**Product**
A hand-operated, flanged ball valve for DN25 vacuum lines.

**Who needs it and why**
Fitters and operators of vacuum pumps. They isolate roughing lines, forelines and pump exhausts, often with pipework already fixed in place.

**Use**
- Quarter turn between positive stops; open or shut must be visible at a glance.
- Shuts against flow from either side.
- Flange holes on site may sit at any angle. The fitter must be able to bolt up without twisting the line.
- At most 40 N at the handle's end to turn it. It must survive 100 N there against a stop.
- At least 20 mm of finger room between handle and flange rim.
- Wearing seals are renewed with hand tools.

**Performance**
- From 1.33 × 10⁻⁵ mbar to 6 bar.
- Helium leakage under 2 × 10⁻⁶ mbar·l/s.
- At least 10 l/s for air in molecular flow when open.
- Gas and body at −20 to 80 °C, with bake-out at 100 °C.
- Air, nitrogen and dusty pump exhaust. No paint, plating or common grease in the gas path.

**Size**
- At most 125 mm between line faces.
- Handle at most 75 mm above the pipe's axis and 150 mm from the turning axis.
- At most 1.6 kg, since the pipe carries it without a bracket.

**Must fit**
- DN25 bolted vacuum flanges to ISO 1609 / GB/T 6070: 70 mm outside, four M6 bolts on a 55 mm circle, 25 mm bore.
- The line's face is flat. Its 31.5 × 2.5 mm O-ring lies in the valve's face.

**Business**
- 3,000 a year, at a middle price.
- Made by an industrial valve maker.
- Tooling must suit short runs, and assembly is by hand at one bench.

## Design

**What the numbers ask for**

Flow comes first. For a 25 mm bore 110 mm long, molecular conductance is about 12.1 × 2.5³ / (11 + 3.3) = 13 l/s. A 20 mm bore of the same length gives 7 l/s and fails, so the bore stays at 25 mm all the way through.

The hand load comes next. 100 N at the end of a 127 mm handle is 12.7 N·m. I add a quarter and design for 16 N·m. Pressure hardly matters for strength, but the torque against a stop does.

**Getting a 40 mm ball behind a 31.5 mm O-ring**

The ball must cover the seats when shut. With a sealing lip 28 mm across and a 0.5 mm radius at the bore's mouths, a 40 mm ball leaves about 3.7° of overlap. A 38 mm ball would leave none. Play between lever, stem and ball uses about 2°, so I stay at 40 mm.

A one-piece body would need the ball to enter through a line face, but the O-ring groove there starts at 31.5 mm. The body therefore has to split. With one joint, the two halves are different castings. With two joints, a short centre body sits between two identical end caps, so one wax die makes 6,000 caps a year and the centre opens at both ends for new seals. I choose the three-piece layout.

Four M8 bolts on a 43 mm square clamp the caps until metal meets metal. At 7 N·m each pulls about 4.4 kN. That bends the 7.5 mm thick ear at its root: 4.4 kN × 5.4 mm / 185 mm³ = 128 MPa. The usual 17 N·m for M8 would yield cast 316, so the lower torque is part of the design.

**Flanges that meet any hole angle**

A fixed four-hole flange can be up to 45° out. A loose flange turns to suit, but it cannot go on from the inside, because its 44 mm bore will not pass the ears. It slides on over the collar from the outside, and a 2 mm wire ring is then sprung into a groove in the collar. The flange's recess surrounds the ring and keeps it in.

When the line is bolted up, the collar stands 1 mm ahead of the flange, so bolt force reaches the O-ring face. Its groove is 1.9 mm deep for the 2.5 mm cord, a 24% squeeze. I set the M6 bolts at 3 N·m, about 10 kN in all. More torque only bends the flange across that 1 mm gap.

This fixes the length. The tie bolts end 34 mm from the centre and the flange's back sits at 46 mm, which leaves 12 mm for M6 nuts and washers. The face is at 55 mm. Between plate and collar I neck the cap down to 33 mm. A straight 44 mm outside would foul the washers and add 0.2 kg.

**Seats that stay tight**

One atmosphere pushes the ball with only about 62 N (0.1 MPa on a 28 mm circle), so pressure cannot be trusted to seal. A PTFE seat crushed solid between cap and ball would creep and go slack. I back each seat with a 28 × 2.5 O-ring squeezed to 1.9 mm. I estimate 300 N from it, or 2.4 MPa on the 125 mm² lip. The seat keeps 0.25 mm free behind it.

The ball's drive slot is open-ended and lies along the pipe when shut, so the ball can move onto either seat. A 3 mm vent from slot to bore lets the cavity pump down while the valve is open.

**Stem and stops**

The stem enters from inside, and its 15 mm collar cannot pass the 12.2 mm bore, so it cannot blow out. Its 5.8 × 15 mm tang sees about 122 MPa in torsion at 16 N·m. Annealed 316 yields in shear near 118 MPa, so the stem is 17-4PH.

At a stop, the lever's tab bears at 16 mm radius with 1,000 N. Hand and stop push the stem the same way, and the upper bush takes about 930 N, or 35 MPa on the 15.45 × 1.7 mm held in the gland nut. PTFE would flow, so both bushes are PEEK. An O-ring seals the stem at about 22% squeeze. Two PTFE packing rings above it can be taken up by 0.7 mm with the gland nut.

The stop lugs are cast on the neck and deepen towards their roots: 1,000 N × 5.5 mm / 49 mm³ = 112 MPa.

**Handle**

A straight lever would pass 5.5 mm above the flange rim, with no room for fingers. I crank it up by 22.5 mm. It is one strip of 3 mm 304, whose heel bends down to form the stop tab. It lies along the pipe when open.

**Making it**

Body and caps are investment cast in 316 and machined only where they seal, fit or screw. Forging dies would not pay at this volume, and the loops and lugs would be hard to forge. Ball, stem, flanges and gland nut are turned from bar. The ball is then ground and polished. Seats and packing are turned too, since PTFE cannot be injection moulded, and so are the PEEK bushes. The lever is laser cut and bent, the ring is coiled from wire, and a PVC grip is moulded over the lever. O-rings, tie bolts, nuts and the spring washer are bought.

**Assembly**

1. Put the lower bush and O-ring on the stem. Feed it through the 42 mm cavity and up the neck; at 39.5 mm long it just fits.
2. Add the packing, the gland nut at 3 N·m and the upper bush.
3. With the stem at shut, slide the ball onto the tang, then turn it to open.
4. At each end fit the seat, its O-rings and the cap. Tighten the tie bolts crosswise.
5. Slide on the flanges and spring in the rings.
6. Fit the lever, washer and nut. Cycle and leak test.

**Check against the brief**

- Quarter turn, stops, visible position: met, 90° between two lugs, with the lever along the pipe when open and across it when shut. Friction alone holds a part-open setting.
- Shuts from either side: seats are alike at both ends; tightness to be tested.
- Any hole angle: met, both flanges turn freely.
- Turning force: to be tested. I estimate 2 to 3 N·m, or 16 to 24 N at the handle's end.
- 100 N against a stop: not shown. I estimate that the lever's heel yields at 12.7 N·m: the stop's push twists it to 794 N × 9.5 mm / 54 mm³ = 140 MPa, and annealed 304 yields in shear near 118 MPa. It is the weakest piece in the torque path, and it bends where it can be seen. It needs thicker or harder strip, then a test.
- Finger room: met, 26.7 mm (least 20).
- Seal renewal with hand tools: met, but the valve must leave the line, because the flanges block the tie bolts.
- Pressure range: the shell is strong enough at about 7 MPa hoop stress, where cast 316 yields near 205 MPa; tightness at both ends of the range to be tested.
- Helium leakage: to be tested.
- Conductance: met, about 13 l/s (least 10).
- Temperature: to be tested, the cold end above all. The PVC grip bears only 60 °C, so the lever comes off for a bake. How warm the grip gets on an 80 °C body must be measured.
- Clean gas path: met, with bare stainless steel, PTFE, PEEK and FKM.
- Dusty exhaust: not shown. Dust can enter the cavity and score the seats, so they need cycling in dust.
- Length: met, 110 mm (most 125).
- Handle: met, 67.3 mm high and 127.3 mm out (most 75 and 150).
- Mass: met, about 1.4 kg (most 1.6).
- Line interface: met, 70 mm outside, four 6.6 mm holes on 55 mm, 25 mm bore and a groove for the 31.5 × 2.5 mm O-ring.
- Middle price: not costed; it needs quotes before release.

One more trade-off: the stem's length is limited by the cavity, so its end stops 1.8 mm short of the handle nut's top.

design.py (build123d, millimetres) builds the pieces and their assembly, and ends with product, the parts list, where each made piece names the folder of its shop programs. Its other words: bodies: what moves as one, the first standing still; joins: how the copies of a body hold; joints: a tree, each at 0 in the pose drawn; holds_by: the pair that keeps a setting, or hand, or load; stops: copies that meet at the end of a range; order: each copy with the way it comes from, and how far; show: about six seconds of the product at work; stands: false if it is held, hung or bolted down; mounted: what a wall, door or bench holds; slack: loose by nature, but captive; part_of: the larger machine; yearly: how many are made in a year; spec: the ratings, loads, sizes and flows of such a product; turn: leaves its place by turning.

FILE: design.py
from math import acos, atan2, cos, hypot, radians, sin, sqrt, tan

from build123d import *


BORE, FACE = 25, 55
FLANGE_D, FLANGE_T, FLANGE_PCD, FLANGE_HOLE = 70, 8, 55, 6.6
FLANGE_BORE, RECESS_D = 44, 46.2
RECESS_DEPTH = 3
WIRE, RING_D, RING_Y, RING_GAP = 2, 44, FACE - 3, 20
RING_FREE = 10  # coiled so many degrees further than it sits
GROOVE_ID, GROOVE_OD = 31.5, 38.5
GROOVE_DEPTH = 1.9  # takes the line's O-ring 31.5 x 2.5
FRONT_FLANGE_Y, REAR_FLANGE_Y = 42, 38
FRONT_FLANGE_TURN, REAR_FLANGE_TURN = 6, 12
AXIS_Z = FLANGE_D / 2
EDGE, PLAY = 0.5, 0.05

# Body
BODY_END, BARREL_D, BAND_D, BAND_W = 18.5, 49, 51, 3.5
PAD_X, PAD_L, PAD_H = 24.8, 27, 13
NECK_D, NECK_TOP = 21, 35
LUG_T, STOP_W, STOP_REACH, LEDGE_W, LEDGE_REACH = 4, 5, 17.5, 9, 15
STOP_ROOT_W, STOP_ROOT_H = 6.6, 17  # the stops are gusseted to bear 1 kN at 0.6 of yield
LOOP_R, LOOP_T = 7.5, 5
CAVITY_D, SEAL_D, SEAL_DEPTH, SEAL_CORD = 42, 47, 1.55, 2  # the body O-rings are squeezed 22%

# End caps and tie bolts
TIE_PITCH, TIE_HOLE, TIE_D, TIE_L, TIE_THREAD = 43, 9, 8, 60, 22
TIE_AF, TIE_HEAD, TIE_SHANK = 13, 5.3, 7.1
TIE_R = TIE_PITCH / sqrt(2)
PLATE_D, PLATE_T, EAR_R, EAR_ROOT_ANGLE = 52, 7.5, 8, 23
PLATE_Y = BODY_END + PLATE_T
COLLAR_D = FLANGE_BORE - 2 * PLAY
PIPE_D, COLLAR_Y = 33, 45.5  # leaves room for M6 nuts and washers behind the flange
SPIGOT_D, SPIGOT_Y, LEAD = SEAL_D - PLAY, BODY_END - 1, 0.3  # a low step centres each cap, so the body lifts out between them
SEAL_Y = SPIGOT_Y - SEAL_DEPTH

# Ball and seats
BALL_D, BALL_TOP, SLOT_W, SLOT_Z, VENT_D, MOUTH_R = 40, 19, 6, 14.5, 3, 0.5
SQUEEZE = 0.04  # at each pressed face of a plastic ring
SEAT_D, SEAT_FRONT, LIP_D, DISH_D = CAVITY_D + SQUEEZE, 13, 28, 34  # a push fit of about 15 N keeps a seat in the body
BACKING_ID, BACKING_CORD, BACKING_ROOM = 28, 2.5, 1.9  # squeezed 24%, this O-ring holds a seat on the ball with about 300 N
POCKET_D, POCKET_Y, SEAT_NECK_D = 35, 19, 28.4
SEAT_FLOAT = 0.25  # free behind each seat, for tolerance and heat
NOTCH_D, NOTCH_PCD = 3, 43.5  # two notches vent the room behind a seat

# Stem and gland
STEM_D, STEM_PITCH, STEM_AF, STEM_CHAMFER = 12, 1.75, 8, 1
STEM_TOP, TANG_W, SHOULDER_D = 55, SLOT_W - 0.2, 15
TANG_Z, SHOULDER_Z, THRUST_Z = SLOT_Z + 1, BALL_TOP + 1, 21
BUSH_D, BUSH_H, END_PLAY = 15.5, 2.5, 0.2  # two bushes guide the stem; its collar bears on the lower, the lever on the upper
BUSH_BORE, STEM_BORE = 12.03, 12.2  # the bores of body and gland stay clear of the stem
ORING_ID, ORING_CORD, ORING_Z, ORING_ROOT, ORING_W = 9.5, 1.5, 25.3, 9.9, 2
BOX_D, BOX_Z, BOX_TOP, PACKING_H = 15, 26.5, 30, 1.2  # the plain box takes both packing rings and the gland's nose
GLAND_D, GLAND_PITCH, GLAND_AF, GLAND_HEX_Z, GLAND_TOP = 17, 1, 18, 36.5, 39.5
GLAND_Z, NOSE_D, NOSE_L = BOX_Z + 2 * PACKING_H, BOX_D - 2 * PLAY, 1.8  # after all 0.7 of take-up the stem still clears the ball
RELIEF_D, UNDERCUT_D, RELIEF_W = 15.6, 17.2, 1.5  # thread reliefs of gland and neck

# Lever
LEVER_W, LEVER_T, LEVER_Z, BEND_R = 20, 3, 40.5, 3
CRANK_Y, CRANK_ANGLE, CRANK_RISE, REACH, TIP_R = 13, 45, 22.5, 126, 6
TAB_W, TAB_Y, TAB_Z = 7.5, 16, 30
SLEEVE_WALL, SLEEVE_Y, SLEEVE_R = 1.3, 23.5, 1.7
THREAD_END, TOP_BUSH_Z = LEVER_Z + LEVER_T, LEVER_Z - END_PLAY - BUSH_H
WASHER_T = 2.5
TRAVEL = 90

LOW = (Align.CENTER, Align.CENTER, Align.MIN)


def ear():
    """A bolt ear along +X, with flanks that run from the rim of the cap's plate to its round end."""
    x, y = (PLATE_D / 2 * f(radians(EAR_ROOT_ANGLE)) for f in (cos, sin))
    angle = atan2(y, x - TIE_R) - acos(EAR_R / hypot(x - TIE_R, y))
    u, v = TIE_R + EAR_R * cos(angle), EAR_R * sin(angle)
    with BuildSketch(mode=Mode.PRIVATE) as shape:
        Polygon((x, -y), (u, -v), (u, v), (x, y), align=None)
        with Locations((TIE_R, 0)):
            Circle(EAR_R)
    return shape.sketch


def circles(part, diameter):
    return part.edges().filter_by(GeomType.CIRCLE).filter_by(lambda e: abs(2 * e.radius - diameter) < 0.01)


def body_outside(stock=0):
    """The body's outer form; the pipe runs along Y and the neck up Z."""
    end, band, tie = BODY_END + stock, BODY_END - BAND_W, TIE_PITCH / 2
    with BuildPart() as body:
        Cylinder(BARREL_D / 2, 2 * end, rotation=(90, 0, 0))
        Cylinder(NECK_D / 2, NECK_TOP + stock, align=LOW)
        fillet(body.edges(Select.NEW), 2)
        with BuildSketch():
            Polygon((0, band - 1), (BARREL_D / 2, band - 1), (BAND_D / 2, band), (BAND_D / 2, end), (0, end), align=None)
            mirror(about=Plane.XZ)
        revolve(axis=Axis.Y)
        # Rating pads
        Box(2 * PAD_X, PAD_L, PAD_H)
        # Guide loops for the two upper tie bolts
        with BuildPart() as loops:
            with BuildSketch(Plane.XZ):
                with Locations((0, tie)):
                    SlotCenterToCenter(TIE_PITCH, 2 * LOOP_R)
                for side in (-1, 1):
                    SlotCenterPoint((side * tie / 2, tie / 2), (side * tie, tie), 2 * LOOP_R)
            extrude(amount=LOOP_T / 2, both=True)
            fillet([e for f in loops.faces().filter_by(Axis.Y) for e in f.outer_wire().edges()], 1)
        fillet(body.edges(Select.NEW), 0.8)
        # Two ledges for an optional lever lock
        with BuildSketch(Plane.XY.offset(NECK_TOP - LUG_T)), PolarLocations(LEDGE_REACH / 2, 2, angular_range=180):
            RectangleRounded(LEDGE_REACH, LEDGE_W, 0.8)
        extrude(amount=LUG_T + stock)
        # Open stop
        with BuildPart() as stop:
            for reach, width, height in ((0, STOP_ROOT_W, STOP_ROOT_H), (STOP_REACH, STOP_W, LUG_T)):
                with BuildSketch(Plane.XZ.offset(reach)), Locations((TAB_W / 2, NECK_TOP - height)):
                    Rectangle(width, height + stock, align=Align.MIN)
            loft(ruled=True)
            fillet(stop.edges().filter_by(Axis.Z).group_by(Axis.Y)[0], 0.8)
        # Shut stop and its web to the loop
        mirror(stop.part, about=Plane(origin=(0, 0, 0), z_dir=(1, -1, 0)))
        with Locations((0, 0, tie)):
            Box(STOP_REACH - 1, TAB_W / 2, LOOP_R - 1, align=(Align.MAX, Align.MIN, Align.MIN))
    return body.part


def make_body():
    land, thread_z = THRUST_Z + BUSH_H, BOX_TOP + RELIEF_W
    with BuildPart() as body:
        add(body_outside())
        chamfer(circles(body, BAND_D).filter_by(lambda e: abs(e.arc_center.Y) > SEAL_Y), EDGE)
        # Ball cavity and O-ring recesses
        with Locations(Plane.XZ.offset(BODY_END), Plane.ZX.offset(BODY_END)):
            CounterBoreHole(CAVITY_D / 2, SEAL_D / 2, BODY_END - SEAL_Y)
        # Bush seat, O-ring lead-in, stem bore, packing box, relief and gland thread
        neck = [(0, 0), (BUSH_D, 0), (BUSH_D, land), (STEM_BORE + 2 * LEAD, land), (STEM_BORE, land + EDGE), (STEM_BORE, BOX_Z),
                (BOX_D, BOX_Z), (BOX_D, BOX_TOP - EDGE), (BOX_D + 2 * LEAD, BOX_TOP), (UNDERCUT_D, BOX_TOP), (UNDERCUT_D, thread_z),
                (GLAND_D, thread_z), (GLAND_D, NECK_TOP), (0, NECK_TOP)]
        with BuildSketch(Plane.XZ):
            Polygon(*[(d / 2, z) for d, z in neck], align=None)
        revolve(axis=Axis.Z, mode=Mode.SUBTRACT)
        with BuildSketch(Plane.XZ), Locations((0, TIE_PITCH / 2)), GridLocations(TIE_PITCH, 0, 2, 1):
            Circle(TIE_HOLE / 2)
        extrude(amount=LOOP_T, both=True, mode=Mode.SUBTRACT)
    return body.part


def cap_outside(stock=0):
    """The cap's outer form. Like all pieces round the pipe it lies along Z, measured from the ball's centre."""
    with BuildPart() as cap:
        with BuildSketch(Plane.XY.offset(BODY_END - stock)) as plate:
            Circle(PLATE_D / 2)
            with PolarLocations(0, 4):
                add(ear())
            fillet(plate.vertices().filter_by(lambda v: abs(hypot(v.X, v.Y) - PLATE_D / 2) < 0.01), 2)
        extrude(amount=PLATE_T + stock)
        fillet(cap.edges().group_by(Axis.Z)[-1], 1)
        with Locations((0, 0, PLATE_Y)):
            Cylinder(PIPE_D / 2, COLLAR_Y - PLATE_Y, align=LOW)
        with Locations((0, 0, COLLAR_Y)):
            Cylinder(COLLAR_D / 2 + stock, FACE - COLLAR_Y + stock, align=LOW)
        fillet(circles(cap, PIPE_D), 2.5)
        with Locations((0, 0, SPIGOT_Y - stock)):
            Cylinder(SPIGOT_D / 2 + stock, BODY_END - SPIGOT_Y, align=LOW)
        # Lead-in for the loose flange
        chamfer(circles(cap, COLLAR_D + 2 * stock).sort_by(Axis.Z)[0], 1 + stock)
    return cap.part


def make_end_cap():
    with BuildPart() as cap:
        add(cap_outside())
        Cylinder(BORE / 2, FACE, align=LOW, mode=Mode.SUBTRACT)
        Cylinder(POCKET_D / 2, POCKET_Y, align=LOW, mode=Mode.SUBTRACT)  # for the seat's O-ring
        chamfer(circles(cap, COLLAR_D).sort_by(Axis.Z)[-1], EDGE)
        chamfer(cap.edges().group_by(Axis.Z)[0], LEAD)
        with BuildSketch(Plane.XY.offset(FACE)):
            Circle(GROOVE_OD / 2)
            Circle(GROOVE_ID / 2, mode=Mode.SUBTRACT)
        extrude(amount=-GROOVE_DEPTH, mode=Mode.SUBTRACT)
        with Locations((0, 0, RING_Y)):
            Torus(RING_D / 2, WIRE / 2, mode=Mode.SUBTRACT)
        with Locations((0, 0, PLATE_Y)), PolarLocations(TIE_R, 4):
            Hole(TIE_HOLE / 2)
    return cap.part


def make_flange():
    with BuildPart() as flange:
        Cylinder(FLANGE_D / 2, FLANGE_T, align=LOW)
        with Locations((0, 0, FLANGE_T)):
            CounterBoreHole(FLANGE_BORE / 2, RECESS_D / 2, RECESS_DEPTH)
        fillet(circles(flange, RECESS_D).sort_by(Axis.Z)[0], WIRE / 2)
        chamfer(circles(flange, FLANGE_D) + circles(flange, FLANGE_BORE).sort_by(Axis.Z)[:1], EDGE)
        with PolarLocations(FLANGE_PCD / 2, 4):
            Hole(FLANGE_HOLE / 2)
    return flange.part


def make_retaining_ring():
    with BuildPart() as ring:
        with BuildSketch(Plane.XZ), Locations((RING_D / 2, 0)):
            Circle(WIRE / 2)
        revolve(axis=Axis.Z, revolution_arc=360 - RING_GAP)
    return ring.part


def make_ball():
    """Bored along Z; the drive slot and its vent face +Y."""
    with BuildPart() as ball:
        Sphere(BALL_D / 2)
        Hole(BORE / 2)
        fillet(circles(ball, BORE), MOUTH_R)
        split(bisect_by=Plane.ZX.offset(BALL_TOP), keep=Keep.BOTTOM)
        with BuildSketch(Plane.ZX.offset(SLOT_Z)):
            Rectangle(SLOT_W, BALL_D)
        with BuildSketch(Plane.ZX):
            Circle(VENT_D / 2)
        extrude(amount=BALL_D / 2, mode=Mode.SUBTRACT)
    return ball.part


def make_seat():
    radius = BALL_D / 2 - SQUEEZE
    with BuildPart() as seat:
        with Locations((0, 0, SEAT_FRONT)):
            Cylinder(SEAT_D / 2, POCKET_Y - BACKING_ROOM - SEAT_FRONT, align=LOW)
            Cylinder(SEAT_NECK_D / 2, POCKET_Y - SEAT_FLOAT - SEAT_FRONT, align=LOW)
            chamfer([circles(seat, SEAT_D).sort_by(Axis.Z)[0], circles(seat, SEAT_NECK_D).sort_by(Axis.Z)[-1]], LEAD)
            Cone(DISH_D / 2, LIP_D / 2, sqrt(radius**2 - LIP_D**2 / 4) - SEAT_FRONT, align=LOW, mode=Mode.SUBTRACT)
        Hole(BORE / 2)
        Sphere(radius, mode=Mode.SUBTRACT)
        with PolarLocations(NOTCH_PCD / 2, 2):
            Hole(NOTCH_D / 2)
    return seat.part


def make_stem_bush():
    with BuildPart() as bush:
        Cylinder((BUSH_D - PLAY) / 2, BUSH_H, align=LOW)
        Hole(BUSH_BORE / 2)
    return bush.part


def make_packing_ring():
    with BuildPart() as ring:
        Cylinder(BOX_D / 2, PACKING_H + SQUEEZE)
        Hole((STEM_D - PLAY) / 2)
    return ring.part


def make_stem():
    with BuildPart() as stem:
        for diameter, low, high in ((SHOULDER_D, TANG_Z, THRUST_Z), (STEM_D - PLAY, THRUST_Z, LEVER_Z), (STEM_D, LEVER_Z, STEM_TOP)):
            with Locations((0, 0, low)):
                Cylinder(diameter / 2, high - low, align=LOW)
        chamfer(stem.edges().sort_by(Axis.Z)[-1], STEM_CHAMFER)
        # O-ring groove, tang and lever flats
        with BuildSketch(Plane.XY.offset(ORING_Z)):
            Circle(STEM_D / 2)
            Circle(ORING_ROOT / 2, mode=Mode.SUBTRACT)
        extrude(amount=ORING_W / 2, both=True, mode=Mode.SUBTRACT)
        with BuildSketch(Plane.XY.offset(SHOULDER_Z)):
            Circle(SHOULDER_D)
            Rectangle(2 * SHOULDER_D, TANG_W, mode=Mode.SUBTRACT)
        extrude(amount=TANG_Z - SHOULDER_Z, mode=Mode.SUBTRACT)
        with BuildSketch(Plane.XY.offset(LEVER_Z)):
            Circle(STEM_D)
            Rectangle(STEM_AF, 2 * STEM_D, mode=Mode.SUBTRACT)
        extrude(amount=STEM_TOP - LEVER_Z, mode=Mode.SUBTRACT)
    return stem.part


def hexagon(flats, height, bore=0):
    """A nut or head, its corners chamfered on both sides."""
    corner = flats / sqrt(3)
    drop = (corner - flats / 2) * tan(radians(30))
    with BuildPart(mode=Mode.PRIVATE) as nut:
        with BuildSketch():
            RegularPolygon(corner, 6)
        extrude(amount=height)
        with BuildSketch(Plane.XZ):
            Polygon((bore / 2, 0), (flats / 2, 0), (corner, drop), (corner + 1, height / 2), (corner, height - drop),
                    (flats / 2, height), (bore / 2, height), align=None)
        revolve(axis=Axis.Z, mode=Mode.INTERSECT)
        if bore:
            chamfer(circles(nut, bore), LEAD)
    return nut.part


def make_gland_nut():
    with BuildPart() as gland:
        with Locations((0, 0, GLAND_HEX_Z)):
            add(hexagon(GLAND_AF, GLAND_TOP - GLAND_HEX_Z))
        with Locations((0, 0, GLAND_Z)):
            Cylinder(NOSE_D / 2, NOSE_L, align=LOW)
        with Locations((0, 0, GLAND_Z + NOSE_L)):
            Cylinder(RELIEF_D / 2, GLAND_HEX_Z - GLAND_Z - NOSE_L, align=LOW)
            Cylinder(GLAND_D / 2, GLAND_HEX_Z - GLAND_Z - NOSE_L - RELIEF_W, align=LOW)
        with Locations((0, 0, GLAND_TOP)):
            CounterBoreHole(STEM_BORE / 2, BUSH_D / 2, GLAND_TOP - TOP_BUSH_Z)
        chamfer(circles(gland, GLAND_D).sort_by(Axis.Z)[0], EDGE)
    return gland.part


def lever_line():
    """Corners (y, z) of the strip's middle, from the stop tab to the tip."""
    z = LEVER_Z + LEVER_T / 2
    return [(-TAB_Y, TAB_Z), (-TAB_Y, z), (CRANK_Y, z),
            (CRANK_Y + CRANK_RISE / tan(radians(CRANK_ANGLE)), z + CRANK_RISE), (REACH, z + CRANK_RISE)]


def lever_hole():
    # Two flats that drive the stem
    with BuildSketch(mode=Mode.PRIVATE) as hole:
        Circle(STEM_D / 2 + 2 * PLAY)
        Rectangle(STEM_AF + 4 * PLAY, LEVER_W, mode=Mode.INTERSECT)
    return hole.sketch


def make_lever():
    _, (_, z), *arm = lever_line()
    radius = BEND_R + LEVER_T / 2
    heel = Plane(origin=(0, radius - TAB_Y, z - radius))
    with BuildPart() as lever:
        with BuildLine(Plane.YZ):
            FilletPolyline((heel.origin.Y, z), *arm, radius=radius)
        with BuildSketch(Plane.XZ.offset(-heel.origin.Y)), Locations((0, z)):
            Rectangle(LEVER_W, LEVER_T)
        sweep()
        fillet(lever.edges().filter_by(Axis.Z).group_by(Axis.Y)[-1], TIP_R)
        # The heel tapers to the stop tab in the bend, not before it, so the whole width takes the twist
        for k in range(7):
            with BuildSketch(heel.rotated((-15 * k, 0, 0))), Locations((0, -radius)):
                Rectangle(TAB_W + (LEVER_W - TAB_W) * k / 6, LEVER_T)
        loft()
        with Locations((0, -TAB_Y, TAB_Z)):
            Box(TAB_W, LEVER_T, heel.origin.Z - TAB_Z, align=LOW)
        extrude(lever_hole(), amount=LEVER_Z + LEVER_T, mode=Mode.SUBTRACT)
    return lever.part


def make_sleeve():
    _, _, foot, knee, (_, top) = lever_line()
    lever = make_lever()
    with BuildPart() as sleeve:
        with BuildLine(Plane.YZ):
            FilletPolyline((REACH + SLEEVE_WALL, top), knee, foot, radius=BEND_R + LEVER_T / 2)
        with BuildSketch(Plane.XZ.offset(-REACH - SLEEVE_WALL)), Locations((0, top)):
            Rectangle(LEVER_W + 2 * SLEEVE_WALL, LEVER_T + 2 * SLEEVE_WALL)
        sweep()
        fillet(sleeve.edges().filter_by(Axis.Z).group_by(Axis.Y)[-1], TIP_R + SLEEVE_WALL)
        rim = sleeve.faces().sort_by(Axis.Y)[0].edges()
        fillet([e for e in sleeve.edges() if e not in rim and (abs(e.center().X) > 1 or e.center().Y > REACH)
                and abs(e.tangent_at(0).Z) < 0.99], SLEEVE_R)
        split(bisect_by=Plane.ZX.offset(SLEEVE_Y))
        add(lever, mode=Mode.SUBTRACT)
    return sleeve.part


def make_tie_bolt():
    """ISO 4015 M8, with its reduced shank."""
    with BuildPart() as bolt:
        add(hexagon(TIE_AF, TIE_HEAD))
        with Locations((0, 0, -TIE_L)):
            Cylinder(TIE_SHANK / 2, TIE_L, align=LOW)
            Cylinder(TIE_D / 2, TIE_THREAD, align=LOW)
        chamfer(circles(bolt, TIE_D).sort_by(Axis.Z)[0], 1)
    return bolt.part


def make_tie_nut():
    return hexagon(TIE_AF, 6.8, TIE_D)


def make_handle_nut():
    return hexagon(18, 10.8, STEM_D)


def make_spring_washer():
    """DIN 7980 for M12, pressed flat."""
    with BuildPart() as washer:
        Cylinder(18 / 2, WASHER_T, align=LOW)
        Hole(12.2 / 2)
        Box(18, 1, WASHER_T, align=(Align.MAX, Align.CENTER, Align.MIN), mode=Mode.SUBTRACT)  # split
    return washer.part


def make_body_o_ring():
    return Torus((CAVITY_D + SEAL_CORD) / 2, SEAL_CORD / 2)


def make_seat_o_ring():
    return Torus((BACKING_ID + BACKING_CORD) / 2, BACKING_CORD / 2)


def make_stem_o_ring():
    return Torus((ORING_ID + ORING_CORD) / 2, ORING_CORD / 2)


if __name__ == "__main__":
    centre = Pos(0, 0, AXIS_Z)
    front, rear = ends = centre * Rot(90, 0, 0), centre * Rot(-90, 0, 0)
    ties = [Pos(0, 0, PLATE_Y) * place for place in PolarLocations(TIE_R, 4, 45, rotate=False)]
    cap, flange, ring, seat, seal = make_end_cap(), make_flange(), make_retaining_ring(), make_seat(), make_body_o_ring()
    backing, bolt, nut, bush, packing = make_seat_o_ring(), make_tie_bolt(), make_tie_nut(), make_stem_bush(), make_packing_ring()
    assembly = Compound(children=[
        centre * make_body(),  # Body-1
        *[end * Rot(0, 0, 45) * cap for end in ends],  # End cap
        *[end * seat for end in ends],  # Seat
        *[end * Pos(0, 0, SPIGOT_Y - SEAL_DEPTH / 2) * seal for end in ends],  # Body O-ring
        *[end * Pos(0, 0, POCKET_Y - BACKING_ROOM / 2) * backing for end in ends],  # Seat O-ring
        *[end * Pos(0, 0, RING_Y) * Rot(0, 0, -60) * ring for end in ends],  # Retaining ring
        front * Pos(0, 0, FRONT_FLANGE_Y) * Rot(0, 0, -FRONT_FLANGE_TURN) * flange,  # Flange-1
        rear * Pos(0, 0, REAR_FLANGE_Y) * Rot(0, 0, REAR_FLANGE_TURN) * flange,  # Flange-2
        *[rear * tie * bolt for tie in ties],  # Tie bolt
        *[front * tie * Rot(0, 0, 30) * nut for tie in ties],  # Tie nut
        front * make_ball(),  # Ball-1
        centre * make_stem(),  # Stem-1
        *[centre * Pos(0, 0, z) * bush for z in (THRUST_Z, TOP_BUSH_Z)],  # Stem bush
        centre * Pos(0, 0, ORING_Z) * make_stem_o_ring(),  # Stem O-ring-1
        *[centre * Pos(0, 0, BOX_Z + k * PACKING_H) * packing for k in (0.5, 1.5)],  # Packing ring
        centre * Rot(0, 0, 20) * make_gland_nut(),  # Gland nut-1
        centre * make_lever(),  # Lever-1
        centre * make_sleeve(),  # Sleeve-1
        centre * Pos(0, 0, LEVER_Z + LEVER_T) * make_spring_washer(),  # Spring washer-1
        centre * Pos(0, 0, LEVER_Z + LEVER_T + WASHER_T) * Rot(0, 0, 6) * make_handle_nut(),  # Handle nut-1
    ])

UP, FRONT, REAR = [0, 0, 1], [0, -1, 0], [0, 1, 0]
CENTRE = [0, 0, AXIS_Z]
FLANGE_HOME = RING_Y - WIRE / 2 - (FLANGE_T - RECESS_DEPTH)  # the collar then stands 1 proud; the line's M6 bolts take 3 N m
FRONT_SLIDE = [TIE_L - PLATE_Y - FRONT_FLANGE_Y, FLANGE_HOME - FRONT_FLANGE_Y]
REAR_SLIDE = [PLATE_Y + TIE_HEAD - REAR_FLANGE_Y, FLANGE_HOME - REAR_FLANGE_Y]


def made(name, material, finish, **more):
    return {name: {"folder": name.lower().replace(" ", "_"), "material": material, "finish": finish, **more}}


def thread(male, d, pitch, start, end):
    return [{"male": male, "d": d, "pitch": pitch, "from": [0, 0, start], "to": [0, 0, end]}]


product = {
    "name": "Three-piece vacuum ball valve DN25 with loose flanges",
    "yearly": 3000,
    "pieces": {
        **made("Body", "stainless steel 316", "stainless steel", threads=thread(False, GLAND_D, GLAND_PITCH, NECK_TOP, BOX_TOP + RELIEF_W)),
        **made("End cap", "stainless steel 316", "stainless steel"),
        **made("Flange", "stainless steel 304", "stainless steel"),
        **made("Retaining ring", "stainless spring steel 301", "stainless steel", flexible=True),
        **made("Ball", "stainless steel 316", "polished stainless steel"),
        **made("Stem", "stainless steel 17-4PH", "stainless steel", threads=thread(True, STEM_D, STEM_PITCH, STEM_TOP, THREAD_END)),
        **made("Gland nut", "stainless steel 304", "stainless steel", threads=thread(True, GLAND_D, GLAND_PITCH, GLAND_Z + NOSE_L, GLAND_HEX_Z - RELIEF_W)),
        **made("Lever", "stainless steel 304", "stainless steel"),
        **made("Sleeve", "PVC", "#274b9c plastic"),
        **made("Seat", "PTFE", "white plastic"),
        **made("Stem bush", "PEEK", "black plastic"),
        **made("Packing ring", "PTFE", "white plastic"),
        "Body O-ring": {"bought": f"ORING {CAVITY_D}x{SEAL_CORD}", "material": "rubber FKM"},
        "Seat O-ring": {"bought": f"ORING {BACKING_ID}x{BACKING_CORD}", "material": "rubber FKM"},
        "Stem O-ring": {"bought": f"ORING {ORING_ID}x{ORING_CORD}", "material": "rubber FKM"},
        "Tie bolt": {"bought": f"hexagon bolt ISO 4015 M{TIE_D}x{TIE_L} A2-70", "material": "stainless steel 304", "finish": "stainless steel",
                     "threads": thread(True, TIE_D, 1.25, TIE_THREAD - TIE_L, -TIE_L)},
        "Tie nut": {"bought": f"ISO4032 M{TIE_D}", "material": "stainless steel 304", "finish": "stainless steel"},
        "Handle nut": {"bought": f"ISO4032 M{STEM_D}", "material": "stainless steel 304", "finish": "stainless steel"},
        "Spring washer": {"bought": f"spring washer DIN 7980 M{STEM_D} A2", "material": "stainless steel 304", "finish": "stainless steel"},
    },
    "bodies": {
        "housing": ["Body-1"],
        # The ball turns with the stem, but floats along its slot
        "rotor": ["Stem-1", "Ball-1", "Stem O-ring-1", "Lever-1", "Sleeve-1", "Spring washer-1", "Handle nut-1"],
        "front flange": ["Flange-1"],
        "rear flange": ["Flange-2"],
    },
    "joins": [["Sleeve-1", "Lever-1", "overmould"], ["Retaining ring-1", "End cap-1", "snap"], ["Retaining ring-2", "End cap-2", "snap"]],
    "joints": [
        # Both seats and the packing share the friction that holds a setting
        {"name": "valve", "type": "hinge", "on": "housing", "moves": "rotor", "at": [0, 0, AXIS_Z + BOX_Z], "axis": [0, 0, -1],
         "range": [0, TRAVEL], "holds_by": ["Seat-1", "Ball-1"]},
        # Until the line is bolted on, each flange is loose between its ring and the tie bolts; off its collar it can also drop
        {"name": "front flange", "type": "turn-slide", "on": "housing", "moves": "front flange", "at": [0, -FRONT_FLANGE_Y, AXIS_Z],
         "axis": FRONT, "range": FRONT_SLIDE, "slack": True},
        {"name": "rear flange", "type": "turn-slide", "on": "housing", "moves": "rear flange", "at": [0, REAR_FLANGE_Y, AXIS_Z],
         "axis": REAR, "range": REAR_SLIDE, "slack": True},
    ],
    "stops": [
        {"joint": "valve", "at": 0, "between": ["Lever-1", "Body-1"]},
        {"joint": "valve", "at": TRAVEL, "between": ["Lever-1", "Body-1"]},
        {"joint": "front flange.slide", "at": FRONT_SLIDE[0], "between": ["Flange-1", "Tie bolt-1"]},
        {"joint": "front flange.slide", "at": FRONT_SLIDE[1], "between": ["Flange-1", "Retaining ring-1"]},
        {"joint": "rear flange.slide", "at": REAR_SLIDE[0], "between": ["Flange-2", "Tie bolt-1"]},
        {"joint": "rear flange.slide", "at": REAR_SLIDE[1], "between": ["Flange-2", "Retaining ring-2"]},
    ],
    "order": [
        {"put": ["Body-1"]},
        {"group": "stem", "steps": [
            {"put": ["Stem-1"]},
            {"put": ["Stem bush-1"], "from": UP, "travel": 40},
            {"put": ["Stem O-ring-1"], "from": UP, "travel": 40}]},
        {"put": ["@stem"], "path": [[0, 0, EDGE - (TANG_Z + STEM_TOP) / 2], [0, -40, 0]]},
        {"put": ["Packing ring-1"], "from": UP, "travel": 35},
        {"put": ["Packing ring-2"], "from": UP, "travel": 35},
        {"put": ["Gland nut-1"], "from": UP, "travel": 35},  # 3 N m, with a weak thread locker
        {"put": ["Stem bush-2"], "from": UP, "travel": 25},
        # The ball slides onto the tang with the stem at shut; the stem then turns to open with it
        {"put": ["Ball-1"], "turn": {"at": CENTRE, "axis": UP, "angle": -TRAVEL}, "from": FRONT, "travel": 45},
        *[step for n, way in ((1, FRONT), (2, REAR)) for step in (
            {"put": [f"Seat-{n}"], "from": way, "travel": 15},
            {"put": [f"Seat O-ring-{n}", f"Body O-ring-{n}"], "from": way, "travel": 15},
            {"put": [f"End cap-{n}"], "from": way, "travel": 20})],
        {"put": [f"Tie bolt-{n}" for n in range(1, 5)], "from": REAR, "travel": 95},
        {"put": [f"Tie nut-{n}" for n in range(1, 5)], "from": FRONT, "travel": 35},  # crosswise to 7 N m, with thread locker
        *[step for n, way in ((1, FRONT), (2, REAR)) for step in (
            {"put": [f"Flange-{n}"], "from": way, "travel": 25},
            {"put": [f"Retaining ring-{n}"], "from": way, "travel": 10})],
        {"group": "handle", "steps": [{"put": ["Lever-1"]}, {"put": ["Sleeve-1"], "from": REAR, "travel": 110}]},
        {"put": ["@handle"], "from": UP, "travel": 35},
        {"put": ["Spring washer-1"], "from": UP, "travel": 30},
        {"put": ["Handle nut-1"], "from": UP, "travel": 30},  # 10 N m
    ],
    "show": [
        {"move": {"front flange.slide": FRONT_SLIDE[1], "rear flange.slide": REAR_SLIDE[1],
                  "front flange.turn": FRONT_FLANGE_TURN, "rear flange.turn": -REAR_FLANGE_TURN}, "seconds": 1},
        {"move": {"valve": TRAVEL}, "seconds": 2},
        {"move": {"valve": TRAVEL}, "seconds": 1},
        {"move": {"valve": 0}, "seconds": 2},
    ],
    "stands": False,
    "mounted": ["End cap-1", "End cap-2"],
    "part_of": "vacuum line",
    "spec": {
        "mates": [["Flange-1", f"PCD {FLANGE_PCD}"], ["End cap-1", "DN25 O-ring face", [0, -FACE, AXIS_Z], FRONT],
                  ["Flange-2", f"PCD {FLANGE_PCD}"], ["End cap-2", "DN25 O-ring face", [0, FACE, AXIS_Z], REAR]],
        "vacuum": ["Body-1", "End cap-1", "End cap-2"],
        "wetted": ["Body-1", "End cap-1", "End cap-2", "Ball-1", "Stem-1", "Seat-1", "Seat-2", "Body O-ring-1", "Body O-ring-2",
                   "Seat O-ring-1", "Seat O-ring-2", "Stem bush-1", "Stem O-ring-1"],
        "meets": ["air", "N2"],
        # Temperatures are those of gas and body; the grip stands in room air (60 C at most) and comes off for a bake
        "mbar": 1.33e-5, "bar": 6, "bake_c": 100, "range_c": [-20, 80], "watts": 0, "grams": 1400,
        "flows": [{"of": "air", "bar": 6, "in": [0, 2 - FACE, AXIS_Z], "out": [0, FACE - 2, AXIS_Z],
                   "open": {"valve": 0}, "shut": {"valve": TRAVEL}, "bore": BORE}],
        "loads": [{"joint": "valve", "newton_metres": 16}, {"in": "Body-1", "bar": 6}],
    },
}
